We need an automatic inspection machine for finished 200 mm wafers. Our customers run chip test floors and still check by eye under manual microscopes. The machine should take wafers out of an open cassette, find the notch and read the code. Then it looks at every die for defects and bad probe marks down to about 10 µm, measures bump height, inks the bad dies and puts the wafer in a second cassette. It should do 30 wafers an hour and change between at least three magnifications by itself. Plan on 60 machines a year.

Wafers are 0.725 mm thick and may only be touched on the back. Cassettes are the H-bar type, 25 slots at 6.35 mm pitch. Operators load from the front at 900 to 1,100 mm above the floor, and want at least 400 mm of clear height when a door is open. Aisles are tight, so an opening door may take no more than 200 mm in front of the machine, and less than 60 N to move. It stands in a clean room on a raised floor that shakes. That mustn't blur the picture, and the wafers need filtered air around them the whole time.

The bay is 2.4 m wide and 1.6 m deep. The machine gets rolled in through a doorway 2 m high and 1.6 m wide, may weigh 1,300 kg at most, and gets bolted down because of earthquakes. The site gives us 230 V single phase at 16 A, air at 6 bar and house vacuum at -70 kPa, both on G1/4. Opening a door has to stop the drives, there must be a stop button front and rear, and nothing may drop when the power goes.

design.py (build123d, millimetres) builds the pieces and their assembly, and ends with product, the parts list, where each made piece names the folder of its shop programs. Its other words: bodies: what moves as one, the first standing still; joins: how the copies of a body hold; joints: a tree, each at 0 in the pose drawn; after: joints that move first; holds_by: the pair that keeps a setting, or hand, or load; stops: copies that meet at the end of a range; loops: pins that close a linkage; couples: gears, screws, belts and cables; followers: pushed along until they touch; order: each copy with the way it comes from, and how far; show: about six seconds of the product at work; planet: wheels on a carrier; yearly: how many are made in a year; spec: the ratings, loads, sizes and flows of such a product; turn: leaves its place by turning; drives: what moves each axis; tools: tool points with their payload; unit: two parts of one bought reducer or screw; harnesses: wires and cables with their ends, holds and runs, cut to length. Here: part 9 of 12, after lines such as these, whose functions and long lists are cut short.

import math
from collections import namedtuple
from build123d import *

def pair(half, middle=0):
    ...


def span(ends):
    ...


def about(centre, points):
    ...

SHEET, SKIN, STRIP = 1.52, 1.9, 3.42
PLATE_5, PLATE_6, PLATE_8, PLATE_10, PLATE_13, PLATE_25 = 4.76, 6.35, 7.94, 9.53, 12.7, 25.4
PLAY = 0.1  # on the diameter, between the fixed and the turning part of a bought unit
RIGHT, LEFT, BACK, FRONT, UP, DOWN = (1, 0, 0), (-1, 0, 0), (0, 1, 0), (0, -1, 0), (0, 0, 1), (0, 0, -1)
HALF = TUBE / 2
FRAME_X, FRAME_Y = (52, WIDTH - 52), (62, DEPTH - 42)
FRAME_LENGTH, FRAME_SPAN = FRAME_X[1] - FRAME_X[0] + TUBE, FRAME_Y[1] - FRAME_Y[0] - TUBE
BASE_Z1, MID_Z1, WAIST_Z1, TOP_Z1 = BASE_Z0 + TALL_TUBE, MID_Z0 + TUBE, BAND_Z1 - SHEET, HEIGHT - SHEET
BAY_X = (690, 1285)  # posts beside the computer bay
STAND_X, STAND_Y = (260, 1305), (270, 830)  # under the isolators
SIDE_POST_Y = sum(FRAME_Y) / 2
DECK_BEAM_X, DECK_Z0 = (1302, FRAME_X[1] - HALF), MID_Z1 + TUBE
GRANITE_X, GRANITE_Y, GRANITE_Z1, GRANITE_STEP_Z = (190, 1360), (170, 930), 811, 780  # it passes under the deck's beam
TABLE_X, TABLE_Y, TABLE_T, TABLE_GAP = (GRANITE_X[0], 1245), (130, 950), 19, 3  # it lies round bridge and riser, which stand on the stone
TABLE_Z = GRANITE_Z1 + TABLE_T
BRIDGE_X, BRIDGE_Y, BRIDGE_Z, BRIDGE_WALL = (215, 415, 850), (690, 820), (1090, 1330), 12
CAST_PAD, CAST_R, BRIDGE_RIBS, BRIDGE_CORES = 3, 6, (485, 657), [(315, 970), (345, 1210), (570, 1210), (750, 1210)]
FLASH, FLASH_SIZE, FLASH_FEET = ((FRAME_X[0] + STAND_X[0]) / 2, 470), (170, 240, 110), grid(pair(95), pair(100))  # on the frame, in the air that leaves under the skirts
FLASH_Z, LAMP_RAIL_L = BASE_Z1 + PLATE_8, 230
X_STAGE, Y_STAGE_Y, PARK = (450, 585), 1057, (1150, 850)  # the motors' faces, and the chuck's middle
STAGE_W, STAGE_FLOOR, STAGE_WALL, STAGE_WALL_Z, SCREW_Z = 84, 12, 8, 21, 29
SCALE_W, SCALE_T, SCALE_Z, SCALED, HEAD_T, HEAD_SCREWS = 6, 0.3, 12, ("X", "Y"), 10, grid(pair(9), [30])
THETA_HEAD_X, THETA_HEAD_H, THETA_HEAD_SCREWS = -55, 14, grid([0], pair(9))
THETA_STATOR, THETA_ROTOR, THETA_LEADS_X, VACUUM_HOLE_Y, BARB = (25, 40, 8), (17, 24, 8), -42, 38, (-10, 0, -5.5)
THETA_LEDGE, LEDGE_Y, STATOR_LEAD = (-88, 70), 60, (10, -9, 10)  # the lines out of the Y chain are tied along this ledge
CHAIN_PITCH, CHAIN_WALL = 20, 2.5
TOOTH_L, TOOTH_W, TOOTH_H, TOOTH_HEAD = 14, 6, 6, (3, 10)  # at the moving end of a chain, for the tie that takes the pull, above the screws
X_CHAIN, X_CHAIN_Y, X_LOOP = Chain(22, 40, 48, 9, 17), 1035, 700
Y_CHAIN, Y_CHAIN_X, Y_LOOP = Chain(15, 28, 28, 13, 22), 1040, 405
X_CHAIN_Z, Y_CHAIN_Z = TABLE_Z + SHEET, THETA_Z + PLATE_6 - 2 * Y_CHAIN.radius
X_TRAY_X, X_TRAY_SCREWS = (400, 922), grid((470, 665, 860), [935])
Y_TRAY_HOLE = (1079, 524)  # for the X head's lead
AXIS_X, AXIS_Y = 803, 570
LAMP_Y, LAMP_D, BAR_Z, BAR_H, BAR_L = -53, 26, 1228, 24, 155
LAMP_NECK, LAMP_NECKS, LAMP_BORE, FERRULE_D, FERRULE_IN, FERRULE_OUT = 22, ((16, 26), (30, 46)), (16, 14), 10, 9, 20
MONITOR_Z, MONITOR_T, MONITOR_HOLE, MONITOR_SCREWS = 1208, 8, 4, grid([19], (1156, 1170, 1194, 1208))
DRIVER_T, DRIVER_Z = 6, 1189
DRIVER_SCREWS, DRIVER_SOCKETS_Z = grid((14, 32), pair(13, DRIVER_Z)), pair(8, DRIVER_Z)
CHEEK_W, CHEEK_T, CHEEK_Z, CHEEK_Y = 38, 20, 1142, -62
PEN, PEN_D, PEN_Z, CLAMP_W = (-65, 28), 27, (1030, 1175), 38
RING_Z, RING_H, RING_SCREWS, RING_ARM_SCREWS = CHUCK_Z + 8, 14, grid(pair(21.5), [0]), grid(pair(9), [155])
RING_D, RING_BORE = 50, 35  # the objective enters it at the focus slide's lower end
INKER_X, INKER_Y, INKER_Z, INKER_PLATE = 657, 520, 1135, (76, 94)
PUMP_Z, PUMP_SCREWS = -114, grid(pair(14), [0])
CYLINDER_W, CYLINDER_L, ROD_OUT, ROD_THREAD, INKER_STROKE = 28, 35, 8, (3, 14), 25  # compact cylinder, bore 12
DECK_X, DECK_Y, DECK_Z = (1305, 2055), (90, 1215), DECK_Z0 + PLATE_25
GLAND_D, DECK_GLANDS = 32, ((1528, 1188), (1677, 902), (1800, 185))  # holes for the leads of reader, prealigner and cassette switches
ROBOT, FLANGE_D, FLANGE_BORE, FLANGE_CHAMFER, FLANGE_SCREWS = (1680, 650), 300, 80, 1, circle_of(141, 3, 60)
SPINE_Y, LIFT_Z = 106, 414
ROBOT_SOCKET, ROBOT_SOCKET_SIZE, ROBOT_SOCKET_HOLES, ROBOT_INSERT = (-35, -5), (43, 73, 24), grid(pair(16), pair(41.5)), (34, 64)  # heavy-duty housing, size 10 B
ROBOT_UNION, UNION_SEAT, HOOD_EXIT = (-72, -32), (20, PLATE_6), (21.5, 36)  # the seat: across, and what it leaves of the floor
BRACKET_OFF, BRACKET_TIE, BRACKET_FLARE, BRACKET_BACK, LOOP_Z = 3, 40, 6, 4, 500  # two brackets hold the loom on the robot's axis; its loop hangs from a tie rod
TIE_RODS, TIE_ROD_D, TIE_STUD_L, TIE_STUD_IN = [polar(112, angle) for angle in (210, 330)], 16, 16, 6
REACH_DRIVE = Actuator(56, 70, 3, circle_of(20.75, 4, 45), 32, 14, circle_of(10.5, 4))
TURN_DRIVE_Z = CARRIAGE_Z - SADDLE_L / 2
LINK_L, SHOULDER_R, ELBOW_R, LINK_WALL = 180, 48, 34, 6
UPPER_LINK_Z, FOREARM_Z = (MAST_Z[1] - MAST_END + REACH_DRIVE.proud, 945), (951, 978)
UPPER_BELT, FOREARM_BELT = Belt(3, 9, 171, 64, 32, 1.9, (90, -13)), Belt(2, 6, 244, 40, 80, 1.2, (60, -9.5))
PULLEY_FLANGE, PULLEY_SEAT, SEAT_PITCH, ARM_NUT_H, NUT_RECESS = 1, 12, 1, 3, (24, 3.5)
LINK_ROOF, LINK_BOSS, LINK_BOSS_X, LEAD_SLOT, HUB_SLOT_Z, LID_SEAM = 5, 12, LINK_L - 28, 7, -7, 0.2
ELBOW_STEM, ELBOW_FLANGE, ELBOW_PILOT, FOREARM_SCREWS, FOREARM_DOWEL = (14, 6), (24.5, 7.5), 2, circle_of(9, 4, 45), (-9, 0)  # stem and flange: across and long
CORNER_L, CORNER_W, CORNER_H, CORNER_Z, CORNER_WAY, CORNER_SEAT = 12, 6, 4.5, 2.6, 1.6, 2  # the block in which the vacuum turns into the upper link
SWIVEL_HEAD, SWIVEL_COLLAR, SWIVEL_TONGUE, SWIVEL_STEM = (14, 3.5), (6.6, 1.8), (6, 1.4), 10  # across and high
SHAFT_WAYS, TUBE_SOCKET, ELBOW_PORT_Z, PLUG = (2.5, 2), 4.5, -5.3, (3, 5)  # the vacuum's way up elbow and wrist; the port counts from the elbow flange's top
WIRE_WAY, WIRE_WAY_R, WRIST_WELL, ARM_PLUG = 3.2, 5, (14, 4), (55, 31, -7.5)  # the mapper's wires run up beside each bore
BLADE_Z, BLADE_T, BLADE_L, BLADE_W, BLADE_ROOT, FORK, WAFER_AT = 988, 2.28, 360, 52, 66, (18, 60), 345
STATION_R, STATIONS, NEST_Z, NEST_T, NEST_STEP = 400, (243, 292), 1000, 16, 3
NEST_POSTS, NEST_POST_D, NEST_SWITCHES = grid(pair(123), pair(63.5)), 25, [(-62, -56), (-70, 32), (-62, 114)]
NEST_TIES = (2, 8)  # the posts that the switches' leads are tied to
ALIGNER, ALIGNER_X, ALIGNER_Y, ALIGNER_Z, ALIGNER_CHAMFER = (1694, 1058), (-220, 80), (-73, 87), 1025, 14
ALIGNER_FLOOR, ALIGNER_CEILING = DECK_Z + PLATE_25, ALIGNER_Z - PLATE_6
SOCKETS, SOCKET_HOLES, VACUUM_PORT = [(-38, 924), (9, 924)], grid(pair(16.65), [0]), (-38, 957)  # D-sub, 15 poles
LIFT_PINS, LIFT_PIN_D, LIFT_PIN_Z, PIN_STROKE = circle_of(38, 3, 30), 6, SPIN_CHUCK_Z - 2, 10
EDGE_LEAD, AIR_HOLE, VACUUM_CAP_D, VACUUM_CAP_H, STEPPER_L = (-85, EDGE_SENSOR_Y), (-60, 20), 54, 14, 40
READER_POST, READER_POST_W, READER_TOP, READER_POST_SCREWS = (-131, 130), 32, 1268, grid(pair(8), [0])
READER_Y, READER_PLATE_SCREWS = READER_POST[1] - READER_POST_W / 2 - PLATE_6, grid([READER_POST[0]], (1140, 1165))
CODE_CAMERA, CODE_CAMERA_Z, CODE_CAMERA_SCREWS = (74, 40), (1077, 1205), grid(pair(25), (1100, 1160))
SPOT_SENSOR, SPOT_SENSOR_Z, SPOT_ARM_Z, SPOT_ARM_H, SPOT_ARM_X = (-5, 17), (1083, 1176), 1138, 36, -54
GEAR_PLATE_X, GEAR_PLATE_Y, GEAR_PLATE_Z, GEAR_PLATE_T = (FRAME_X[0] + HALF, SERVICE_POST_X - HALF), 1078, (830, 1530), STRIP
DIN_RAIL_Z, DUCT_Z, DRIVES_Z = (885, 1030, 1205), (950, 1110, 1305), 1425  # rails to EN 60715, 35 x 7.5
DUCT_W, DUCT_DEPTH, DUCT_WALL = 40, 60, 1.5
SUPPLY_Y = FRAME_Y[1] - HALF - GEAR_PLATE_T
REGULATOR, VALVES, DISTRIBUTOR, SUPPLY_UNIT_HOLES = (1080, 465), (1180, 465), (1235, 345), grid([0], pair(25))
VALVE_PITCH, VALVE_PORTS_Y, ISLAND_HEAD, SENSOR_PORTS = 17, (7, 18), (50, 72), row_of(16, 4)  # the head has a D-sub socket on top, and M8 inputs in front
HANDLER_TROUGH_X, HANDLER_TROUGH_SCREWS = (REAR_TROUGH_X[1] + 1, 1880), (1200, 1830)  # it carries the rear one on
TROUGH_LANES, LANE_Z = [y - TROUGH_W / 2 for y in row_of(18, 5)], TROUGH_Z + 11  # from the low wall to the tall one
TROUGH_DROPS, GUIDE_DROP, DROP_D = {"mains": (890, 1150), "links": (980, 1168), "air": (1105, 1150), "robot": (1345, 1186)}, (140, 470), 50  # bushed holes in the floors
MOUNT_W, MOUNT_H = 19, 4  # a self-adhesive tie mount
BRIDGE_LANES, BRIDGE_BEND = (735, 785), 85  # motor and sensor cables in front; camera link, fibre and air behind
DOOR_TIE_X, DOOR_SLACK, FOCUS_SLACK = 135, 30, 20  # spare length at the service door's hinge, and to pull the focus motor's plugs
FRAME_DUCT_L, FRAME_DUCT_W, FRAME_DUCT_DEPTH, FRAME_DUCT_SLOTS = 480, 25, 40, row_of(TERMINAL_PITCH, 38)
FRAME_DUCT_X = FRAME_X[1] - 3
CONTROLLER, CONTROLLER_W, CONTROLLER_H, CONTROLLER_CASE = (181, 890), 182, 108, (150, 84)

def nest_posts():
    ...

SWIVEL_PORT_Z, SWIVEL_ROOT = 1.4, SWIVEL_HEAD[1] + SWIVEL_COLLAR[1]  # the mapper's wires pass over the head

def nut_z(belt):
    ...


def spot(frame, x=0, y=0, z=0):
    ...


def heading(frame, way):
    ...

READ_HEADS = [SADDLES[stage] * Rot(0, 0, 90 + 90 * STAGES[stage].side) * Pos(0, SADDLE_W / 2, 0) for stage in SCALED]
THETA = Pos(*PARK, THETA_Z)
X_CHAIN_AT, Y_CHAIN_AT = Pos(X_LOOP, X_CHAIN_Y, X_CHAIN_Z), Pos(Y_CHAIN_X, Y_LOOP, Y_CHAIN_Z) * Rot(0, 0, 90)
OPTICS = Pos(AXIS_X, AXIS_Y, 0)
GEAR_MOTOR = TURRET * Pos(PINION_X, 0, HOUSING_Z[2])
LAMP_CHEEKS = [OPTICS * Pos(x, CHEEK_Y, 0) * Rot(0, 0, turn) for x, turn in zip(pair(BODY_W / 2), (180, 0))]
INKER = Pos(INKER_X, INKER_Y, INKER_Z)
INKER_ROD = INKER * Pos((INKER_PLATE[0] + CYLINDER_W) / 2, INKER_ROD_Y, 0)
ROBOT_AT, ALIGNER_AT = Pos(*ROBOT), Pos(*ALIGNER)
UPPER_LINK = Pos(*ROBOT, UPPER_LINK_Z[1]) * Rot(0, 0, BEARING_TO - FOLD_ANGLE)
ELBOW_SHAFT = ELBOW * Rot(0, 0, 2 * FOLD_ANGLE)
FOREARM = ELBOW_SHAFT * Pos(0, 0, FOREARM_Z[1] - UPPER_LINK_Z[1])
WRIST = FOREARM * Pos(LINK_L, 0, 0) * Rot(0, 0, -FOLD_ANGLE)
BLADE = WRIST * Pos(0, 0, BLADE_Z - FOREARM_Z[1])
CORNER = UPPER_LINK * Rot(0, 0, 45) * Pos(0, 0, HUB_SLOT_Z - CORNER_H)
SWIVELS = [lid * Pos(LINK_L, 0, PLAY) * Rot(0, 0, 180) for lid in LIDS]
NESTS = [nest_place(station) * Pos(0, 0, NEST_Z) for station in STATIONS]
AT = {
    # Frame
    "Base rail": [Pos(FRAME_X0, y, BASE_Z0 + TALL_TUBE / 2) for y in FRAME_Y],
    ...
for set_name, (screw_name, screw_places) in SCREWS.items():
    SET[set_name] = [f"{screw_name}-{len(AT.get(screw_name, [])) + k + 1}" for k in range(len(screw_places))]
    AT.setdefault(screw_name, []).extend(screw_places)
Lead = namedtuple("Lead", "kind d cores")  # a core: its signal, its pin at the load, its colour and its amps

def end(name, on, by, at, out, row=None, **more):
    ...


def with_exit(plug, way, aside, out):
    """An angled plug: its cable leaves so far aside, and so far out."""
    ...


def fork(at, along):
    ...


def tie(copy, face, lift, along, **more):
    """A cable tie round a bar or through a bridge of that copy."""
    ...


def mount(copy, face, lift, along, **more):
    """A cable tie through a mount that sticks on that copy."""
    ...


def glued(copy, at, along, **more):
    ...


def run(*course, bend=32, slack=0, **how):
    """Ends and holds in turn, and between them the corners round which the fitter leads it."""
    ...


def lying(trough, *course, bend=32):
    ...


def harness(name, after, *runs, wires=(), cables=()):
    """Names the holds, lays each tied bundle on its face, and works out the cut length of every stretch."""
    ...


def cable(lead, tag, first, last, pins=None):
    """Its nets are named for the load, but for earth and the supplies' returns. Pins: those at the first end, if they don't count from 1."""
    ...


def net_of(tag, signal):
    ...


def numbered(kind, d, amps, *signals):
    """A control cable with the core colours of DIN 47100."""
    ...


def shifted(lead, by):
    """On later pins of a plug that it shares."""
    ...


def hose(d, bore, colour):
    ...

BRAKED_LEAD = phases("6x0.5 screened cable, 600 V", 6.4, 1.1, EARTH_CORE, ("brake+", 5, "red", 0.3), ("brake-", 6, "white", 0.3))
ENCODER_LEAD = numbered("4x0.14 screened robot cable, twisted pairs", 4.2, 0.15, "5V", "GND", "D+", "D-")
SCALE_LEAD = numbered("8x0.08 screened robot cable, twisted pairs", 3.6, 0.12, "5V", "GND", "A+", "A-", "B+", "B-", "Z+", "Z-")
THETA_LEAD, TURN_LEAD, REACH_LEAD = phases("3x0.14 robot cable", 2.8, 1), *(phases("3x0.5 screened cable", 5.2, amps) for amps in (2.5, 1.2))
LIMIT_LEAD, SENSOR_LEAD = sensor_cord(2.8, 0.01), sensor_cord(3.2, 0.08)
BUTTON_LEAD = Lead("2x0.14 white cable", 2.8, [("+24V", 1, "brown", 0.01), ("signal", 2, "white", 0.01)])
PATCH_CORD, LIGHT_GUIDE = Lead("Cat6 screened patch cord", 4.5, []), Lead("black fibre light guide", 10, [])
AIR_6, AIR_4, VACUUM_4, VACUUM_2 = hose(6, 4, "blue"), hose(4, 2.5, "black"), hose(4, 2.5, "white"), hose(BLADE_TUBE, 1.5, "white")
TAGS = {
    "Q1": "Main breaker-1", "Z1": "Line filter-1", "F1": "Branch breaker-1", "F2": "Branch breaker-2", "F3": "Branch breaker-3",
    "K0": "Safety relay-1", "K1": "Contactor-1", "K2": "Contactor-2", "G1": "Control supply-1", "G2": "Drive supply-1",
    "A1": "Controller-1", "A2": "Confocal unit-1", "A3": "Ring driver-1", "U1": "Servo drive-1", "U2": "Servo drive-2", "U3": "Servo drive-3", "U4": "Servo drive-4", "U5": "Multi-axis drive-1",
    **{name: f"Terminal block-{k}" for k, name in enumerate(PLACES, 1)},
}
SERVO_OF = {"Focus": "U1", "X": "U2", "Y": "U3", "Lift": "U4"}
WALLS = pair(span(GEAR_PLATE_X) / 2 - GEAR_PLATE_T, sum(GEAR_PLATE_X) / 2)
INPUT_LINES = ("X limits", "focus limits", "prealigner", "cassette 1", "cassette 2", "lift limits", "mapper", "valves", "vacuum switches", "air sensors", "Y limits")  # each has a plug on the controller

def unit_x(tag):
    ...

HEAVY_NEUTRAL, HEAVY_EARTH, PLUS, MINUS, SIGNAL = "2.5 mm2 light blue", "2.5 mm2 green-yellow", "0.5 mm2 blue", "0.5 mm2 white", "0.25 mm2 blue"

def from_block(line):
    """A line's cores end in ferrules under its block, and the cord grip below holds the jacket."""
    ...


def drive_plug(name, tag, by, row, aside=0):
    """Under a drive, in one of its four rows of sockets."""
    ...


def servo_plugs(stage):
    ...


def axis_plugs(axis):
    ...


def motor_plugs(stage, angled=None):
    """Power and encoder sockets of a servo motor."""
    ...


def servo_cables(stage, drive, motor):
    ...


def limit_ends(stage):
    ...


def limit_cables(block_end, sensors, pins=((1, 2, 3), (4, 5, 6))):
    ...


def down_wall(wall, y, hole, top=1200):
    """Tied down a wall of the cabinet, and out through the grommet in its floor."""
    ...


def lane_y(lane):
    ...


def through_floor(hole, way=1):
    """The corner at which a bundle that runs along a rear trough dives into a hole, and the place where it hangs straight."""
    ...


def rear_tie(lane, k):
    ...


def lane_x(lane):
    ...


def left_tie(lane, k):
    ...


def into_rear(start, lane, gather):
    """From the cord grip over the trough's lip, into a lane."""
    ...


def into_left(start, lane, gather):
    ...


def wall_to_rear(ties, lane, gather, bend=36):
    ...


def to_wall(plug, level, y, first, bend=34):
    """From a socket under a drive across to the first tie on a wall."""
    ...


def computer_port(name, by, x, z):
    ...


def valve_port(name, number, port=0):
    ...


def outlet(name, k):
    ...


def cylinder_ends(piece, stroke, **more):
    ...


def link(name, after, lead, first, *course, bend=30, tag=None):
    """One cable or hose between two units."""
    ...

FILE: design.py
def x_axis():
    start, drive, motor, limits = from_block("X limits"), servo_plugs("X"), motor_plugs("X"), limit_ends("X")
    wall, ties = down_wall(0, 1216, (8, 9)), [left_tie(2, k) for k in range(2)]
    table = mount("Table-1", (250, 615, TABLE_Z), UP, RIGHT)
    behind = [mount("Table-1", (x, 662, TABLE_Z), UP, RIGHT) for x in (510, 720, 930, 1140)]
    return harness(
        "X axis", WIRED, into_left(start, 2, ties[0]), *[to_wall(plug, 1285, 1216, wall[0]) for plug in drive], run(*wall, (*wall[-1][:2], 760), (lane_x(2), 1070, LANE_Z), ties[0], bend=36),
        lying("Left trough-1", *ties), run(ties[1], (lane_x(2), 640, LANE_Z), (lane_x(2), 615, 850), table, bend=45),
        *[run(table, (300, 610, 842), (325 - 12 * k, 590, 955 - 10 * k), (plug.at.X, plug.at.Y, 955 - 10 * k), plug) for k, plug in enumerate(motor)],
        run(table, (330, 636, 838), (440, 640, 838), behind[0], bend=30), run(*behind), *[run(node, (sensor.at.X, 662, 845), sensor, bend=14) for node, sensor in zip(behind[::3], limits)],
        cables=[*servo_cables("X", drive, motor), *limit_cables(start[0], limits)])


def chain_tie(copy, place, chain, run_name):
    """On the tooth of a chain's end link, or under that of its bracket."""
    x, floor, hangs = getattr(chain, run_name) * CHAIN_PITCH + TOOTH_L / 2, 2 * chain.radius if run_name == "upper" else 0, "bracket" in copy
    return tie(copy, spot(place, x, 0, floor + (chain.high + PLAY if hangs else TOOTH_H)), DOWN if hangs else UP, heading(place, LEFT))


def in_chain(chain, place, first, last):
    """The length on the chain's neutral line."""
    return run(first, last, slack=round(math.pi * chain.radius - sum((node.at - Vector(*spot(place))).dot(node.way) for node in (first, last))), chain=True)

def stage_lines():
    """Unbroken from the drives through both chains, which open along their length; tied at both ends of each."""
    start, drive, motor, limits, theta = from_block("Y limits"), servo_plugs("Y"), motor_plugs("Y"), limit_ends("Y"), axis_plugs("theta")
    scales = [drive_plug(f"{axis} scale", SERVO_OF[axis], "D-sub 9", 2) for axis in SCALED]
    scales[0].entry["fitted_in_place"] = True  # after its lead has passed the tray's grommet
    heads = [end(f"{axis} head", f"Read head-{k + 1}", "lead", spot(READ_HEADS[k], 18 * way, 5, 14), heading(READ_HEADS[k], (way, 0, 0))) for k, (axis, way) in enumerate(zip(SCALED, (1, -1)))]
    stator = end("theta stator", "Theta stator-1", "lead", spot(THETA, *STATOR_LEAD), (0, 0.8, -0.6))
    ring = end("theta head", "Theta head-1", "lead", spot(THETA, THETA_HEAD_X, 13, 15), BACK)
    valve, barb = valve_port("valve 3", 3), end("chuck", "Chuck elbow-1", "fitting", spot(AT["Chuck elbow"][0] * Pos(*BARB)), BACK, after="Chuck elbow-1")
    wall, ties, floor = down_wall(1, 1240, (8, -11)), [rear_tie(1, k) for k in range(2)], Y_CHAIN_Z
    x_in, x_out = mount("X chain tray-1", (X_TRAY_X[1] - MOUNT_W / 2, X_CHAIN_Y, X_CHAIN_Z), UP, LEFT), chain_tie("X chain-1", X_CHAIN_AT, X_CHAIN, "upper")
    y_in, y_out = mount("Y chain tray-1", spot(Y_CHAIN_AT, Y_CHAIN.lower * CHAIN_PITCH + 12), UP, FRONT), chain_tie("Y chain bracket-1", Y_CHAIN_AT, Y_CHAIN, "upper")
    tray = [mount("Y chain tray-1", (Y_TRAY_HOLE[0], y, floor), UP, FRONT) for y in (900, 780, 600)]
    ledge = [mount("Theta base-1", spot(THETA, x, LEDGE_Y, PLATE_6), UP, RIGHT) for x in (THETA_LEDGE[0] + 10, 30)]
    slot, channel = tie("Theta base-1", spot(THETA, -16, LEDGE_Y + 3, PLATE_6 / 2), FRONT, RIGHT, after="Theta stator-1"), ((0, LEDGE_Y, 2.6), (0, 30, 2.2))
    plate = mount("Supply plate-1", (VALVES[0], SUPPLY_Y, 548), FRONT, UP)
    stone = mount("Granite-1", (1040, GRANITE_Y[1], 740), BACK, UP)

    def on_theta(*points):
        return [spot(THETA, *point) for point in points]

    return harness(
        "Stage", WIRED, into_rear(start, 1, ties[0]), *[to_wall(plug, 1268, 1240, wall[0]) for plug in (*drive, *scales, *theta)], wall_to_rear(wall, 1, ties[0]), lying("Rear trough-1", *ties),
        run(ties[1], (870, lane_y(1), LANE_Z), (990, 1120, 800), (990, X_CHAIN_Y, 842), x_in, bend=50), run(valve, plate, (1150, 1150, 600), (1040, 945, 680), stone, (1040, 960, 800), (1010, X_CHAIN_Y, 842), x_in),
        in_chain(X_CHAIN, X_CHAIN_AT, x_in, x_out), *[run(x_out, (1090, 1040, 940), (1100, 1090 + 10 * k, 1000), (plug.at.X, plug.at.Y, 1000), plug) for k, plug in enumerate(motor)],
        run(x_out, (1078, X_CHAIN_Y, 938), (1075, 960, 915), tray[0], *tray[1:], bend=22), run(x_out, (1080, X_CHAIN_Y, 935), (1072, limits[0].at.Y, limits[0].at.Z + 2), limits[0], bend=15),
        run(tray[1], y_in), run(tray[2], (*Y_TRAY_HOLE, floor + 10), (*Y_TRAY_HOLE, heads[0].at.Z), heads[0], bend=24), run(tray[2], (1062, 540, 900), (1070, limits[1].at.Y, 903), limits[1], bend=20),
        in_chain(Y_CHAIN, Y_CHAIN_AT, y_in, y_out), run(y_out, spot(THETA, Y_CHAIN_X - PARK[0], LEDGE_Y, 15), ledge[0], bend=30),
        run(ledge[0], *on_theta((-52, LEDGE_Y, 13), (-32, LEDGE_Y, 3)), slot, bend=20), run(slot, *on_theta(*channel, (3.5, 16, 2.6), (11, 3, 2.6)), stator, bend=14), run(slot, *on_theta(*channel), barb, bend=15),
        run(ledge[0], spot(THETA, THETA_HEAD_X, LEDGE_Y, 15), ring, bend=24), run(*ledge, *on_theta((62, LEDGE_Y, 12), (56, 62, -40)), heads[1], bend=24),
        cables=[*servo_cables("Y", drive, motor), *limit_cables(start[0], limits), *[cable(SCALE_LEAD, f"{axis} scale", a, b) for axis, a, b in zip(SCALED, scales, heads)],
                cable(THETA_LEAD, "theta", theta[0], stator), cable(SCALE_LEAD, "theta scale", theta[1], ring), cable(VACUUM_2, None, valve, barb)])


def bridge_lines():
    """Up the bridge's leg, with slack for the floating granite: focus motor and limits, turret, ring light, and the inker's valve and reed switches."""
    starts, drive, motor, limits = [from_block(line) for line in ("turret", "focus limits")], servo_plugs("Focus"), motor_plugs("Focus", angled=LEFT), limit_ends("Focus")
    wall, lane, back = down_wall(0, 1196, (-6, -8)), left_tie(1, 0), [left_tie(3, k) for k in (3, 2)]
    y, top, front = BRIDGE_LANES[0], BRIDGE_Z[1], BRIDGE_Y[0] + CAST_PAD
    leg = [mount("Bridge-1", (BRIDGE_X[0], y, z), LEFT, UP) for z in (920, 1130)]
    beam = [mount("Bridge-1", (x, y, top), UP, RIGHT) for x in (440, 620, 825)]
    driver = end("ring driver", TAGS["A3"], "Micro-Fit 2", (unit_x("A3"), GEAR_PLATE_Y + 75, DIN_RAIL_Z[1] + 15), BACK, RIGHT)
    ring = end("ring light", "Ring light-1", "lead", spot(OPTICS, *polar(RING_D / 2, 120), RING_Z + 9), (*polar(1, 120), 0))
    arm = [tie("Ring arm-1", spot(OPTICS, -18, 85, RING_Z + RING_H + PLATE_5 / 2), LEFT, BACK), mount("Bridge-1", (735, front, 1130), FRONT, UP), mount("Bridge-1", (735, front, 1280), FRONT, UP)]
    side = [mount("Bridge-1", (BRIDGE_X[2], 715, z), RIGHT, DOWN) for z in (1280, 1160)]
    bar = mount("Lamp bar-1", spot(OPTICS, BAR_L / 2, -45, BAR_Z + BAR_H / 2), RIGHT, DOWN)
    turret = end("turret driver", "Turret driver-1", "Micro-Fit 2x2", spot(LAMP_CHEEKS[1], 23, -CHEEK_T / 2 - DRIVER_T - 6, DRIVER_SOCKETS_Z[0]), FRONT, RIGHT)
    controller = end("inker controller", "Inker controller-1", "D-sub 9", (CONTROLLER[0] + 10, 110, CONTROLLER[1]), BACK, RIGHT, after="@control band")
    inker = [mount("Inker arm-1", (INKER_X - 15, 600, INKER_Z), LEFT, FRONT)]
    pump = end("ink valve", "Ink pump-1", "lead", spot(INKER, -30, -16, PUMP_Z + 8), LEFT)
    reeds = end("inker reeds", "Inker cylinder-1", "lead", spot(INKER_ROD, -CYLINDER_W / 2, 8, CYLINDER_L + INKER_STROKE - 5), LEFT)
    return harness(
        "Bridge", WIRED, *[into_left(start, 1, lane) for start in starts], *[to_wall(plug, 1285, 1196, wall[0], 38) for plug in drive], run(driver, (driver.at.X, 1196, driver.at.Z), (82, 1196, driver.at.Z), wall[1], bend=18),
        run(*wall, (*wall[-1][:2], 790), (lane_x(1), 1070, 745), lane, bend=36), run(lane, (lane_x(1), 800, LANE_Z), (lane_x(1), y, 820), (200, y, 860), leg[0], bend=42),
        run(controller, (controller.at.X, 200, controller.at.Z), (lane_x(3), 260, 780), (lane_x(3), 330, LANE_Z), back[0]), lying("Left trough-1", *back),
        run(back[1], (lane_x(3), 690, LANE_Z), (150, y, 830), (203, y, 860), leg[0]),
        run(*leg, (BRIDGE_X[0] - 12, y, top + 12), beam[0], bend=BRIDGE_BEND), run(*beam),
        *[run(beam[1], (670, y, 1342), (725, plug.at.Y, plug.at.Z), plug, bend=45, slack=FOCUS_SLACK) for plug in motor],
        run(beam[2], (858, y, 1338), *side, bend=15), *[run(node, (880, 700, sensor.at.Z), (880, sensor.at.Y, sensor.at.Z), sensor, bend=12) for node, sensor in zip(side, limits)],
        run(beam[2], (930, y, 1345), (930, 600, 1360), (890, 525, 1330), bar, bend=70), run(bar, (900, 520, 1170), (900, 440, 1140), (turret.at.X, 440, turret.at.Z), turret, bend=28),
        run(beam[1], (700, y, 1340), (735, 686, 1340), *arm[:0:-1], (735, 686, 1060), (783, 690, 1007), arm[0], (779, 612, 1002), ring, bend=20),
        run(beam[0], (560, y, 1342), (600, 680, 1330), (630, 665, INKER_Z), inker[0], bend=30), run(inker[0], (605, 545, 1130), (600, 505, pump.at.Z), pump, bend=20),
        run(inker[0], (632, 565, 1140), (632, 545, 1195), (660, reeds.at.Y, 1196), reeds, bend=18),
        cables=[*servo_cables("Focus", drive, motor), *limit_cables(starts[1][0], limits),
                cable(numbered("4x0.25 white screened robot cable, twisted pairs", 4.8, 1, "drives on", "0V", "turret D+", "turret D-"), None, starts[0][0], turret),
                cable(numbered("2x0.34 twisted cable", 3.8, 0.15, "+", "-"), "ring light", driver, ring), cable(numbered("2x0.14 cable", 3.2, 0.13, "+", "-"), "ink valve", controller, pump),
                cable(numbered("4x0.14 cable", 3.6, 0.01, "up+", "up", "down+", "down"), "inker", controller, reeds, (6, 7, 8, 9))])


def fibre_socket(name, k):
    """Under the confocal unit's nose."""
    return end(name, TAGS["A2"], "LC", (unit_x("A2") + 12 * (k - 1), GEAR_PLATE_Y + 105, DIN_RAIL_Z[2] - 32), DOWN, RIGHT, keyed="colour of the boot")


def optics_lines():
    """Along the granite's rear face and up the bridge: camera link, flash monitor, the height pen's fibre and the inker's air."""
    y, top = BRIDGE_LANES[1], BRIDGE_Z[1]
    grabber, card, fibre = computer_port("grabber", "D-sub 26", 870, 580), computer_port("monitor input", "M8 4", 840, 580), fibre_socket("A2 pen", 0)
    camera = end("camera", "Camera-1", "D-sub 26", spot(AT["Camera"][0], z=107), UP, RIGHT)
    monitor = end("flash monitor", "Flash monitor-1", "M8 4", spot(LAMP_CHEEKS[0], 1, CHEEK_T / 2 + MONITOR_T - 2, 1210), FRONT, UP)
    pen = end("height pen", "Height pen-1", "lead", spot(OPTICS, *PEN, PEN_Z[1] + 14), UP)
    ports, cylinder = [valve_port(f"valve 1 {name}", 1, k) for k, name in enumerate("AB")], cylinder_ends("Inker cylinder", INKER_STROKE)
    feed, pump = outlet("outlet 4", 3), end("ink valve", "Ink pump-1", "fitting", spot(INKER, -30, -16, PUMP_Z - 8), LEFT)
    plate, beside = (mount("Supply plate-1", (x, SUPPLY_Y, z), FRONT, UP) for x, z in ((VALVES[0] - 2 * VALVE_PITCH, 548), (1272, 470)))
    stone = [mount("Granite-1", (x, GRANITE_Y[1], 690), BACK, LEFT) for x in (980, 740, 480)]
    wall = [mount("Gear plate-1", (WALLS[1], 1158, 945), LEFT, DOWN)]
    edge = mount("Table-1", (300, TABLE_Y[1], TABLE_Z - TABLE_T / 2), BACK, UP)
    leg = [mount("Bridge-1", (300, BRIDGE_Y[1], z), BACK, UP) for z in (1060, 1150)]
    beam = [mount("Bridge-1", (x, y, top), UP, RIGHT) for x in (470, 600)]
    bar = mount("Lamp bar-1", spot(OPTICS, (MOUNT_W - BAR_L) / 2, LAMP_Y, BAR_Z + BAR_H), UP, FRONT)
    cheek = mount("Camera-1", spot(AT["Camera"][0], -31, 15, 30), LEFT, DOWN)
    arm = mount("Inker arm-1", (INKER_X, 590, INKER_Z + 25), UP, FRONT)
    return harness(
        "Optics", WIRED, *[run(port, plate, bend=20) for port in ports], run(plate, (1130, 1190, 610), (1060, 945, 660), stone[0], bend=40),
        run(feed, (feed.at.X, 1150, feed.at.Z), (1262, 1155, 410), (1272, 1208, 435), beside, bend=22), run(beside, (1250, 1150, 620), (1070, 955, 690), stone[0], bend=60),
        run(*stone), *[run(port, (port.at.X, 990, port.at.Z), (800, 975, 680), stone[1], bend=40) for port in (grabber, card)],
        run(stone[2], (300, 960, 690), edge, bend=50), run(edge, (300, 960, 890), (300, 832, 900), leg[0], bend=50),
        run(fibre, (400, 1205, 1090), (430, 1200, 1000), wall[0], (418, 1146, 860), (415, 1138, 790), (300, 958, 760), edge, bend=45),
        run(*leg, (325, 834, 1270), (385, 826, 1356), (430, y, 1342), *beam, bend=45),
        run(beam[1], (690, y, 1345), (720, 640, 1510), (camera.at.X, camera.at.Y, 1510), camera, bend=60), run(beam[1], (670, y, 1345), (715, 640, 1400), (735, 580, 1262), bar, bend=50),
        run(bar, (740, 432, 1260), (monitor.at.X, 432, monitor.at.Z), monitor, bend=24), run(beam[1], (680, y, 1345), (730, 690, 1405), (765, 585, 1405), cheek, pen, bend=60),
        run(beam[0], (590, 760, 1360), (657, 665, 1345), (657, 668, 1168), arm, bend=35),
        *[run(arm, (657, 555, 1168), (660, 520, 1205 + 10 * k), (680, 455, 1205), (port.at.X, 460, port.at.Z), port, bend=20) for k, port in enumerate(cylinder)],
        run(arm, (650, 555, 1170), (592, 540, 1140), (590, 505, pump.at.Z), pump, bend=25),
        cables=[{**cable(Lead("high-flex Camera Link data cable with power", 7, []), None, grabber, camera), "amps": 0.7},
                cable(Lead("4x0.14 screened robot cable", 3.8, [("monitor +12V", 1, "brown", 0.03), ("monitor 0V", 3, "blue", 0.03), ("monitor signal", 4, "black", 0.01), ("monitor return", 2, "white", 0.01)]),
                    None, card, monitor, (1, 3, 4, 2)),
                cable(Lead("white fibre", 3, []), None, fibre, pen), *[cable(AIR_4, None, a, b) for a, b in zip((*ports, feed), (*cylinder, pump))]])


def microscope_links():
    lamp, ferrule = end("lamp", "Flash lamp-1", "lead", (*FLASH, FLASH_Z + FLASH_SIZE[2] + 20), UP), end("ferrule", "Guide ferrule-1", "lead", spot(AT["Guide ferrule"][0], z=FERRULE_OUT), UP)
    front = BRIDGE_Y[0] + CAST_PAD
    socket = end("turret driver", "Turret driver-1", "Micro-Fit 2x3", spot(LAMP_CHEEKS[1], 23, -CHEEK_T / 2 - DRIVER_T - 6, DRIVER_SOCKETS_Z[1]), FRONT, RIGHT)
    motor = end("turret motor", "Turret motor-1", "lead", spot(GEAR_MOTOR, z=62), heading(GEAR_MOTOR, UP))
    pump, cartridge = end("ink valve", "Ink pump-1", "fitting", spot(INKER, 30, -20, PUMP_Z), RIGHT), end("cartridge", "Ink cartridge-1", "fitting", spot(AT["Ink cartridge"][0], z=85), UP)
    return [
        link("Light guide", WIRED, LIGHT_GUIDE, lamp, (*GUIDE_DROP, 640), (*GUIDE_DROP, 800), (250, front - 9, 990), mount("Bridge-1", (290, front, 1100), FRONT, (0.6, 0, 0.8)),
             mount("Bridge-1", (470, front, 1240), FRONT, (0.8, 0, 0.6)), (650, 585, 1440), (AXIS_X, AXIS_Y + LAMP_Y, 1440), ferrule, bend=130),
        link("Turret motor", WIRED, numbered("6x0.14 cable", 3.8, 0.3, "M+", "M-", "5V", "GND", "clock", "data"), socket, (socket.at.X, 460, socket.at.Z),
            (895, 470, 1205), (895, 570, 1215), spot(GEAR_MOTOR, z=85), motor, bend=15, tag="turret"),
        link("Ink tube", "Ink cartridge-1", hose(3, 1.5, "red"), pump, (705, 500, 1021), (700, 500, 1110), (690, 570, 1120), (709, 570, 1115), cartridge, bend=12),
    ]


# ---- Harnesses: the handler ----
MAPPER_LEAD = numbered("3x0.14 cable", 3.2, 0.08, "+24V", "0V", "signal")
ROBOT_CABLES = (("Lift", BRAKED_LEAD), ("Lift encoder", ENCODER_LEAD), ("turn", TURN_LEAD), ("turn encoder", ENCODER_LEAD), ("reach", REACH_LEAD), ("reach encoder", ENCODER_LEAD),
                ("Lift limit 1", LIMIT_LEAD), ("Lift limit 2", LIMIT_LEAD), ("mapper", MAPPER_LEAD))
ROBOT_PINS = {}  # on the robot's socket: the 230 V motor first, and then, after a free row, the rest
for tag, lead in ROBOT_CABLES:
    taken = max((pins[-1] for pins in ROBOT_PINS.values()), default=0)
    ROBOT_PINS[tag] = range(taken + (4 if taken == 6 else 1), taken + (4 if taken == 6 else 1) + len(lead.cores))


def robot_lines():
    """Down the rear post and along the base to one plug and one union under the robot, so that it comes out as a unit."""
    starts, drives = [from_block(line) for line in ("lift limits", "mapper")], (*servo_plugs("Lift"), *axis_plugs("turn"), *axis_plugs("reach"))
    wall, ties = down_wall(1, 1220, (10, 7)), [rear_tie(3, k) for k in range(4)]
    post = [mount("Rear post-3", (BAY_X[1] + HALF, FRAME_Y[1], z), RIGHT, DOWN) for z in (560, 380)]
    base = [mount("Base tie-4", (STAND_X[1] + HALF, y, 225), RIGHT, FRONT) for y in (1100, 930, 760)]
    plug = end("robot plug", "Robot socket-1", "heavy-duty 42", spot(AT["Robot socket"][0], z=-ROBOT_SOCKET_SIZE[2]), DOWN, BACK)
    plug = with_exit(plug, LEFT, *HOOD_EXIT)
    valve, union = valve_port("valve 4", 4), end("robot union", "Tube fitting-2", "fitting", spot(AT["Tube fitting"][1], y=-13), DOWN)
    plate = mount("Supply plate-1", (1275, SUPPLY_Y, 545), FRONT, RIGHT)
    parting = fork(plug.at + Vector(*LEFT) * 100, RIGHT)
    sources = (*[(drive, None) for drive in drives], (starts[0][0], (1, 2, 3)), (starts[0][0], (4, 5, 6)), (starts[1][0], None))
    return harness(
        "Robot feed", WIRED, *[into_rear(start, 3, ties[0]) for start in starts], *[to_wall(drive, 1292, 1220, wall[0]) for drive in drives], wall_to_rear(wall, 3, ties[0], 42),
        lying("Rear trough-1", *ties[:3]), run(*ties[2:]), run(ties[3], *through_floor("robot"), *post, (1335, 1195, 290), (1340, 1180, 225), *base, bend=42),
        run(base[2], (1340, plug.at.Y, 222), parting, bend=60, cover="ties"), run(parting, plug, slack=0.3), run(parting, (1575, 632, 216), (union.at.X, union.at.Y, 220), union, bend=25),
        run(valve, (valve.at.X, valve.at.Y, 575), (1250, 1150, 575), plate, (1325, 1208, 540), post[1], bend=22),
        cables=[*[cable(lead._replace(cores=[(signal, pin, *rest) for pin, (signal, _, *rest) in zip(ROBOT_PINS[tag], lead.cores)]), tag, source, plug, pins) for (tag, lead), (source, pins) in zip(ROBOT_CABLES, sources)],
                cable(VACUUM_4, None, valve, union)])


def in_robot(x, y, z):
    return spot(ROBOT_AT, x, y, z)


def under_roof(k, x, y, **more):
    link_at = (UPPER_LINK, FOREARM)[k]
    return mount(("Upper link-1", "Forearm-1")[k], spot(link_at, x, y, -LINK_ROOF), DOWN, heading(link_at, RIGHT), **more)


def along_link(k):
    """From a link's near end over the pulley, and down between its belt's runs to the lid."""
    link_at, levels, x = ((UPPER_LINK, UPPER_LINK_Z, 42), (FOREARM, FOREARM_Z, 80))[k]
    return [under_roof(k, x, 12), *[spot(link_at, *point) for point in ((x + 14, 12, -10.3), (x + 38, 13, 2 - span(levels)), (LINK_L - 44, 10, 2 - span(levels)), (LINK_L - 22, 0, 2 - span(levels)))]]


def rod_tie(k, z, along):
    """On the side of a tie rod that looks at the robot's axis."""
    rod = Vector(*TIE_RODS[k - 1])
    return tie(f"Tie rod-{k}", Vector(*in_robot(rod.X, rod.Y, z)) - rod.normalized() * TIE_ROD_D / 2, -rod.normalized(), along)


def robot_inside():
    """A hanging loop takes the lift; the hollow actuators take turn and reach as twist. Tube and mapper wires are fixed in the upper link, and drawn down through the mast with a cord."""
    socket = end("robot socket", "Robot socket-1", "lead", spot(AT["Robot socket"][0], z=PLATE_13 + 3), UP, BACK, pitch=1.2, after="@robot floor")
    union = end("robot union", "Tube fitting-2", "fitting", spot(AT["Tube fitting"][1], y=15), UP, after="@robot floor")  # with a plug-in reducer
    motor, limits = motor_plugs("Lift"), limit_ends("Lift")
    rising, hanging = [rod_tie(1, z, UP) for z in (390, 540)], rod_tie(2, LOOP_Z, DOWN)
    shelf, mast = (tie(f"Loom bracket-{k + 1}", spot(AT["Loom bracket"][k], 0, -BRACKET_OFF, -BRACKET_TIE), BACK, UP, **more) for k, more in enumerate(({}, {"after": "Loom bracket-2"})))
    spine = [mount("Lift base-1", in_robot(-STAGE_W / 2, SPINE_Y - 10, z), LEFT, UP) for z in (460, 620, 770)]
    turn = end("turn drive", "Turn drive-1", "Micro-Fit 2x4", in_robot(0, 9.5, TURN_DRIVE_Z), DOWN, RIGHT)
    reach = end("reach drive", "Reach drive-1", "Micro-Fit 2x4", spot(AT["Reach drive"][0], 0, 10, -REACH_DRIVE.length), DOWN, RIGHT, fitted_in_place=True, after="Loom bracket-2")
    corner = end("corner block", "Corner block-1", "fitting", spot(CORNER), DOWN, after="Corner block-1")
    roof = under_roof(0, 22, 28, after="Corner block-1")
    mapper = arm_plug(-1, "Mapper.arm plug", after="@upper link")
    bottom = LOOP_Z - 160
    slim = numbered("4x0.05 screened robot cable, twisted pairs", 2.4, 0.15, "5V", "GND", "D+", "D-")
    loads = {"Lift": motor[0], "Lift encoder": motor[1], "turn": turn, "reach": reach, "Lift limit 1": limits[0], "Lift limit 2": limits[1], "mapper": mapper}
    sizes = {"Lift": "0.5 mm2 600 V", "turn": "AWG24 PTFE flex", "reach": "AWG24 PTFE flex", "mapper": "AWG32 PTFE flex"}
    return harness(
        "Robot", "Tie rod-1", run(socket, *rising, in_robot(-85, -55, 600), in_robot(0, -105, 615), in_robot(85, -55, 600), hanging, bend=40, cover="braid"), run(union, rising[0], bend=25),
        *[run(socket, in_robot(*ROBOT_SOCKET, plug.at.Z), in_robot(0, ROBOT_SOCKET[1], plug.at.Z), plug, bend=14) for plug in motor], run(socket, in_robot(-50, 70, 400), *spine, bend=25),
        *[run(node, in_robot(-72, 92, sensor.at.Z - 22), in_robot(-72, sensor.at.Y - ROBOT[1], sensor.at.Z), sensor, bend=11) for node, sensor in zip(spine[::2], limits)],
        run(hanging, in_robot(*polar(100, 330), bottom), in_robot(0, 0, bottom), shelf, bend=50, cover="braid"), run(shelf, turn, bend=14), run(shelf, mast, slack=0.6), run(mast, reach, bend=20, slack=1), run(shelf, corner),
        run(shelf, in_robot(0, 3, mast.at.Z - 20), spot(CORNER, 2, 2.6, -40), spot(CORNER, 1, 2.2, -1.3), spot(CORNER, 12, 2.2, -1.3), spot(CORNER, 20, 2.2, 2), spot(UPPER_LINK, 11, 27, -9.5), roof, bend=7, cover="sleeve"),
        run(roof, mapper),
        wires=[[net_of(tag, signal), f"robot socket.{pin}", f"{loads[tag].name}.{far}", f"{sizes[tag]} {colour}", amps]
               for tag, lead in ROBOT_CABLES if tag in sizes for pin, (signal, far, colour, amps) in zip(ROBOT_PINS[tag], lead.cores)],
        cables=[cable(slim._replace(kind="4x0.08 screened cable, twisted pairs"), "Lift encoder", socket, motor[1], ROBOT_PINS["Lift encoder"]), *limit_cables(socket, limits, [ROBOT_PINS[sensor.name] for sensor in limits]),
                *[cable(shifted(slim, 3), f"{tag} encoder", socket, loads[tag], ROBOT_PINS[f"{tag} encoder"]) for tag in ("turn", "reach")],
                cable(VACUUM_2, None, union, corner)])


def arm_plug(way, mate, **more):
    """Under the upper link's roof, where the forearm parts from it."""
    return end("arm plug", "Upper link-1", "PicoBlade 3", spot(UPPER_LINK, *ARM_PLUG), heading(UPPER_LINK, (way, 0, 0)), heading(UPPER_LINK, BACK), mates=mate, **more)

def mapper_lead():
    """Tied under each link's roof, and potted in the shafts. Under each pulley it winds and unwinds round the swivel like a clock spring, and goes up beside the shaft's bore."""
    later, ends = {"after": "Pulley nut-1"}, [nut_z(belt) - ARM_NUT_H for belt in (UPPER_BELT, FOREARM_BELT)]
    plug, mapper = arm_plug(1, "Robot.arm plug", fitted_in_place=True, **later), end("mapper", "Mapper-1", "solder", spot(BLADE, 0, 2.6, BLADE_T + 6), DOWN, heading(BLADE, RIGHT), pitch=1, after="Mapper-1")
    roofs = [under_roof(0, 118, 22, **later), under_roof(1, 35, 17), under_roof(1, 105, -17)]
    ways = [glued("Elbow shaft-1", spot(ELBOW_SHAFT, 0, WIRE_WAY_R - 0.8, ends[0] + 5), UP, after="Forearm dowel-1"), glued("Wrist shaft-1", spot(WRIST, 0, WIRE_WAY_R - 0.8, ends[1] + 2), UP)]
    mouth = glued("Elbow shaft-1", spot(FOREARM, 0, 10, -11), heading(FOREARM, BACK), after="Forearm dowel-1")

    def spring(k, turn):
        link_at, shaft = ((UPPER_LINK, ELBOW_SHAFT), (FOREARM, WRIST))[k]
        return [*[spot(link_at, LINK_L + x, y, ends[k] - 3) for x, y in (polar(*point) for point in turn)], *[spot(shaft, 0, y, ends[k] - 1) for y in (12, WIRE_WAY_R - 0.8)]]

    return harness(
        "Mapper", "Pulley nut-2", run(plug, roofs[0], spot(UPPER_LINK, 135, 26, -10), spot(UPPER_LINK, 150, 26.5, -27.5), *spring(0, ((26, 65), (24, 10), (22, -45), (19, -88))), ways[0], bend=12),
        run(ways[0], spot(FOREARM, 0, WIRE_WAY_R - 0.8, -11), mouth, bend=3, dressed=True),
        run(mouth, spot(FOREARM, 0, 24, -11), roofs[1], spot(FOREARM, 52, 15, -7), spot(FOREARM, 88, -15, -7), roofs[2], spot(FOREARM, 122, -20, -10),
            spot(FOREARM, 134, -22, -24.5), *spring(1, ((24, -95), (23, -45), (20, -5))), ways[1], bend=12),
        run(ways[1], spot(BLADE, 0, WIRE_WAY_R - 0.8, -4), mapper, bend=8),
        wires=[[net_of("mapper", signal), f"arm plug.{pin}", f"mapper.{pin}", f"AWG32 PTFE flex {colour}", amps] for pin, (signal, _, colour, amps) in enumerate(MAPPER_LEAD.cores, 1)])


def arm_tubes():
    """Both ends of each lie on one body, so they never flex."""
    swivels = [end("swivel", f"Swivel-{k + 1}", "fitting", spot(SWIVELS[k], SWIVEL_HEAD[0] / 2, 0, SWIVEL_PORT_Z), heading(SWIVELS[k], RIGHT), after=f"@swivel {k + 1}") for k in (0, 1)]
    corner = end("corner block", "Corner block-1", "fitting", spot(CORNER, CORNER_L, 0, CORNER_Z), heading(CORNER, RIGHT), after="Corner block-1")
    elbow = end("elbow", "Elbow shaft-1", "fitting", spot(FOREARM, ELBOW_FLANGE[0] / 2, 0, ELBOW_PORT_Z - LINK_ROOF), heading(FOREARM, RIGHT))
    wrist, blade = end("wrist", "Wrist shaft-1", "fitting", spot(BLADE, z=-WRIST_WELL[1] - TUBE_SOCKET), UP), end("blade", "Blade block-1", "fitting", spot(BLADE, 31, 0, BLADE_T + 3.5), heading(BLADE, LEFT))
    return [link("Upper link tube", "Elbow pulley-1", VACUUM_2, corner, *along_link(0), swivels[0], bend=14), link("Forearm tube", "Wrist pulley-1", VACUUM_2, elbow, *along_link(1), swivels[1], bend=14),
            link("Blade tube", "@blade", VACUUM_2, wrist, spot(BLADE, z=BLADE_T + 3.5), blade, bend=10)]


def in_aligner(x, y, z):
    return spot(ALIGNER_AT, x, y, z)


STEPPER_LEAD = numbered("4x0.34 screened cable", 5.4, 1.2, "A+", "A-", "B+", "B-")
ALIGNER_LEAD = numbered("6x0.14 screened cable", 4.8, 0.1, "+24V", "0V", "edge", "edge return", "pins up", "pins down")


def aligner_inside():
    backs = [end("socket", f"Aligner socket-{k + 1}", "solder", spot(AT["Aligner socket"][k], x, 6), BACK, RIGHT, pitch=2.8) for k, x in ((0, 0), (1, -5), (1, 6))]
    motor = end("spin motor", "Spin motor-1", "lead", in_aligner(-21.15, -8, 985), LEFT, BACK, pitch=2)
    edge = end("edge sensor", "Edge sensor-1", "lead", in_aligner(*EDGE_LEAD, ALIGNER_Z), DOWN)
    reeds = end("pin reeds", "Pin cylinder-1", "lead", in_aligner(CYLINDER_W / 2, 0, 905), RIGHT)
    union, barb = end("union", "Tube fitting-1", "fitting", spot(AT["Tube fitting"][0], y=15), BACK), end("barb", "Barb elbow-1", "fitting", spot(AT["Barb elbow"][0] * Pos(*BARB)), LEFT)
    floor = mount("Aligner base-1", in_aligner(-85, -20, ALIGNER_FLOOR), UP, BACK)
    return [
        harness("Spin motor", "Fitting nut-1", run(backs[0], in_aligner(-38, -50, 924), in_aligner(-62, -30, 950), in_aligner(-62, -8, 985), motor, bend=14),
                wires=[[f"spin {signal}", f"socket.{pin}", f"spin motor.{pin}", f"0.25 mm2 {colour}", amps] for (signal, pin, _, amps), colour in zip(STEPPER_LEAD.cores, ("black", "green", "red", "blue"))]),
        link("Edge sensor", "Fitting nut-1", numbered("4x0.08 screened cable", 2.8, 0.1, "+24V", "0V", "edge", "edge return"), backs[1], in_aligner(4, -52, 924), in_aligner(-12, -55, 888), in_aligner(-85, -55, 888),
             floor, in_aligner(*EDGE_LEAD, 888), edge, bend=15, tag="prealigner"),
        harness("Pin reeds", "Fitting nut-1", run(backs[2], in_aligner(15, -50, 924), in_aligner(45, -40, 910), in_aligner(45, 0, 905), reeds, bend=14),
                cables=[cable(numbered("3x0.08 cable", 2.6, 0.01, "+24V", "pins up", "pins down"), "prealigner", backs[2], reeds, (9, 5, 6))]),  # the plug bridges pins 1 and 9
        link("Prealigner tube", "Fitting nut-1", VACUUM_4, union, in_aligner(VACUUM_PORT[0], 0, VACUUM_PORT[1]), barb, bend=20),
    ]


def aligner_air():
    """Three tubes from the valve island, along the handler's trough and under the deck."""
    ports, cylinder = [valve_port(f"valve 2 {name}", 2, k) for k, name in enumerate("AB")], cylinder_ends("Pin cylinder", PIN_STROKE, after="Rod nut-1")
    valve, union = valve_port("valve 5", 5), end("union", "Tube fitting-1", "fitting", spot(AT["Tube fitting"][0], y=-13), FRONT)
    (hole_x, hole_y), ties, gland = TROUGH_DROPS["air"], [rear_tie(1, k) for k in (3, 4)], DECK_GLANDS[1]
    under = fork((hole_x, hole_y, 660), UP)
    deck = mount("Deck-1", (1600, 960, DECK_Z0), DOWN, FRONT)
    rise = fork((*about(ALIGNER, [AIR_HOLE])[0], 815), UP)
    return harness(
        "Prealigner air", WIRED, *[run(port, under, bend=40) for port in (*ports, valve)], run(under, (hole_x, hole_y, 745), (hole_x + 60, lane_y(1), LANE_Z), ties[0], bend=25), lying("Handler trough-1", *ties),
        run(ties[1], (1520, lane_y(1), LANE_Z), (1585, 1135, 772), (1634, 1078, 772), rise), run(ties[1], (1510, lane_y(1), LANE_Z), (1590, 1110, 785), (1600, 1040, 822), deck, (1610, gland[1], 815),
            (gland[0] - 6, gland[1] - 6, 815), (gland[0] - 6, gland[1] - 6, 900), (union.at.X, 910, union.at.Z), union, bend=25),
        *[run(rise, in_aligner(*AIR_HOLE, port.at.Z), in_aligner(-40, -46, port.at.Z), in_aligner(0, -46, port.at.Z), port, bend=18) for port in cylinder],
        cables=[*[cable(AIR_4, None, a, b) for a, b in zip(ports, cylinder)], cable(hose(4, 2.5, "yellow"), None, valve, union)])


def handler_lines():
    """Prealigner and reader. The reader's four lines are tied up its post, and arch over to the heads."""
    starts, spin = [from_block(line) for line in ("prealigner", "reader")], axis_plugs("spin")[0]
    fibres = [fibre_socket(f"A2 spot {k}", k) for k in (1, 2)]
    wall, ties, (gland_x, gland_y) = down_wall(1, 1180, (-6, 14), 1020), [rear_tie(4, k) for k in range(6)], DECK_GLANDS[0]
    sockets = [end(name, f"Aligner socket-{k}", "D-sub 15", spot(AT["Aligner socket"][k - 1], y=-7), FRONT, RIGHT, keyed="a blanked contact each") for k, name in ((1, "spin motor"), (2, "aligner sensors"))]
    face = ALIGNER[0] + READER_POST[0] - READER_POST_W / 2
    post = [mount("Reader post-1", (face, gland_y, z), LEFT, UP) for z in (960, 1100, 1235)]
    camera = [end(name, "Code camera-1", by, in_aligner(x, READER_Y - CODE_CAMERA[1] / 2, CODE_CAMERA_Z[1] + 16), UP, RIGHT, keyed=code) for name, by,
        x, code in (("camera supply", "M12 4", 27, "A-coded"), ("camera Ethernet", "M12 8", -27, "X-coded"))]
    probe = [end(f"probe {k}", "Spot sensor-1", "lead", in_aligner(SPOT_SENSOR[0], SPOT_SENSOR[1] + y, SPOT_SENSOR_Z[1] + 14), UP) for k, y in ((1, -2), (2, 2))]
    port, beside = computer_port("Ethernet 2", "RJ45", 1010, 590), [rear_tie(2, k) for k in (3, 4)]
    deck = [mount("Deck-1", (1700, y, DECK_Z0), DOWN, FRONT) for y in (1120, 1030)]
    hole_x, hole_y = TROUGH_DROPS["air"]
    return harness(
        "Handler", WIRED, *[into_rear(start, 4, ties[0]) for start in starts], run(spin, (432, 1160, 1270), (433, 1175, 1120), wall[0]),
        *[run(fibre, wall[0], bend=150, slack=0.8) for fibre in fibres], wall_to_rear(wall, 4, ties[0], 50),
        lying("Rear trough-1", *ties[:3], bend=50), run(*ties[2:4]), lying("Handler trough-1", *ties[3:], bend=50), run(ties[4], (gland_x, gland_y + 5, LANE_Z), (gland_x + 3, gland_y, 860), *post, bend=60),
        run(port, (port.at.X, 1100, port.at.Z), (hole_x - 8, hole_y + 14, 660), (hole_x - 8, hole_y + 14, 745), (hole_x + 60, lane_y(2), LANE_Z), beside[0]), lying("Handler trough-1", *beside),
        run(beside[1], (gland_x - 4, gland_y - 8, LANE_Z), (gland_x, gland_y - 4, 860), post[0], bend=50),
        *[run(post[2], (face - 10, gland_y, z), (plug.at.X, plug.at.Y, z), plug, bend=70) for plug, z in zip((*camera, *probe), (1345, 1325, 1370, 1335))],
        run(ties[5], (1700, lane_y(4), LANE_Z), (1700, 1190, 820), *deck, bend=40), *[run(deck[1], (DECK_GLANDS[1][0] + 5 * k, DECK_GLANDS[1][1] - 4, 790),
            (DECK_GLANDS[1][0] + 5 * k, DECK_GLANDS[1][1] - 4, 865), (socket.at.X, 895, socket.at.Z), socket, slack=8) for k, socket in enumerate(sockets)],
        cables=[cable(STEPPER_LEAD, "spin", spin, sockets[0]), cable(ALIGNER_LEAD, "prealigner", starts[0][0], sockets[1]),
                cable(Lead("4x0.25 black cable", 4.8, [("+24V/6", 1, "brown", 0.35), ("0V", 3, "blue", 0.35), ("reader trigger", 2, "white", 0.02), ("reader done", 4, "black", 0.02)]), None, starts[1][0], camera[0]),
                cable(Lead("yellow Cat6 screened cable", 5.5, []), None, port, camera[1]), *[cable(Lead(f"{colour} fibre", d, []), None, a, b) for colour, d, a, b in zip(("turquoise", "white"), (4.5, 3.5), fibres, probe)]])


def cassette_lines():
    """The switches' own leads: down a post of each plate, through the deck, and round the right end in its ducts."""
    starts = [from_block(f"cassette {k}") for k in (1, 2)]
    switches = [[end(f"cassette {n + 1} switch {k + 1}", f"Nest switch-{3 * n + k + 1}", "lead", spot(nest, x, y, -NEST_STEP - 25), DOWN) for k, (x, y) in enumerate(NEST_SWITCHES)] for n, nest in enumerate(NESTS)]
    wall = [mount(f"{'Rear' if x < HANDLER_TROUGH_X[0] else 'Handler'} trough-1", (x, FRAME_Y[1] - HALF - SHEET, 755), FRONT, RIGHT) for x in (480, 760, 1040, 1380, 1680)]
    low, top, gland = BASE_Z1 + FRAME_DUCT_DEPTH / 2, 730, DECK_GLANDS[2]
    front, rear = pair((FRAME_SPAN - FRAME_DUCT_DEPTH) / 2, SIDE_POST_Y)
    rail = mount("Rear mid rail-1", (1920, FRAME_Y[1] - HALF, 765), FRONT, RIGHT)
    dodge = mount("Side post-2", (FRAME_X[1] - HALF, SIDE_POST_Y, low + 40), LEFT, FRONT)
    corners = [mount(f"Frame duct-{k}", (FRAME_DUCT_X, SIDE_POST_Y + way * (FRAME_SPAN / 2 - DUCT_WALL), low + 70), (0, -way, 0), UP) for k, way in ((2, 1), (1, -1))]
    deck = [mount("Deck-1", (x, gland[1], DECK_Z0), DOWN, LEFT) for x in (1970, 1870)]
    above = fork((*gland, DECK_Z + 5), UP)
    posts = [tie(f"Nest post-{number}", (x, y + NEST_POST_D / 2, 900), BACK, UP) for number in NEST_TIES for x, y in [nest_posts()[number - 1]]]
    between = mount("Deck-1", (1700, 215, DECK_Z), UP, LEFT)
    return harness(
        "Cassettes", WIRED, *[run(*start, (start[1].at.X, start[1].at.Y, 800), (start[1].at.X + 30, 1208, 770), wall[0]) for start in starts], run(*wall, rail),
        lying("Frame duct-2", rail, (2015, 1205, 760), (2045, 1160, top), (FRAME_DUCT_X, 1165, top - 10), (FRAME_DUCT_X, rear, top - 45), corners[0], bend=18),
        lying("Frame duct-4", corners[0], (FRAME_DUCT_X, rear, low), (FRAME_DUCT_X, 790, low), (FRAME_DUCT_X, 745, low + 36), (2048, 700, low + 40), dodge, bend=18),
        lying("Frame duct-3", dodge, (2048, 600, low + 40), (FRAME_DUCT_X, 555, low + 36), (FRAME_DUCT_X, 510, low), (FRAME_DUCT_X, front, low), corners[1], bend=18),
        lying("Frame duct-1", corners[1], (FRAME_DUCT_X, front, top - 45), (FRAME_DUCT_X, 140, top - 10), (2020, 170, 745), deck[0], bend=18),
        run(*deck, (*gland, 815), above, bend=20), run(above, (*gland, 885), between, posts[0], bend=15), run(above, posts[1], bend=15),
        *[run(post, (switch.at.X, switch.at.Y, 945), switch, bend=15) for post, three in zip(posts, switches) for switch in three],
        cables=[cable(BUTTON_LEAD, switch.name, start[0], switch, (2 * k + 1, 2 * k + 2)) for start, three in zip(starts, switches) for k, switch in enumerate(three)])


def input_wires(field):
    """Each pole of a sensor's or valve's block goes to the same pin of that line's plug on the controller, which limits each supply to 0.5 A."""
    return [[net, f"{line}.{pin}", f"A1 {line}.{pin}", SIGNAL, amps] for loom in field for lead in loom["cables"] for line in [lead["from"]] if line in INPUT_LINES for net, pin, _, _, amps in lead["cores"]]


WIRED = "Panel spacer-1"  # the machine is wired once ducts and tie mounts are in, before bands and covers
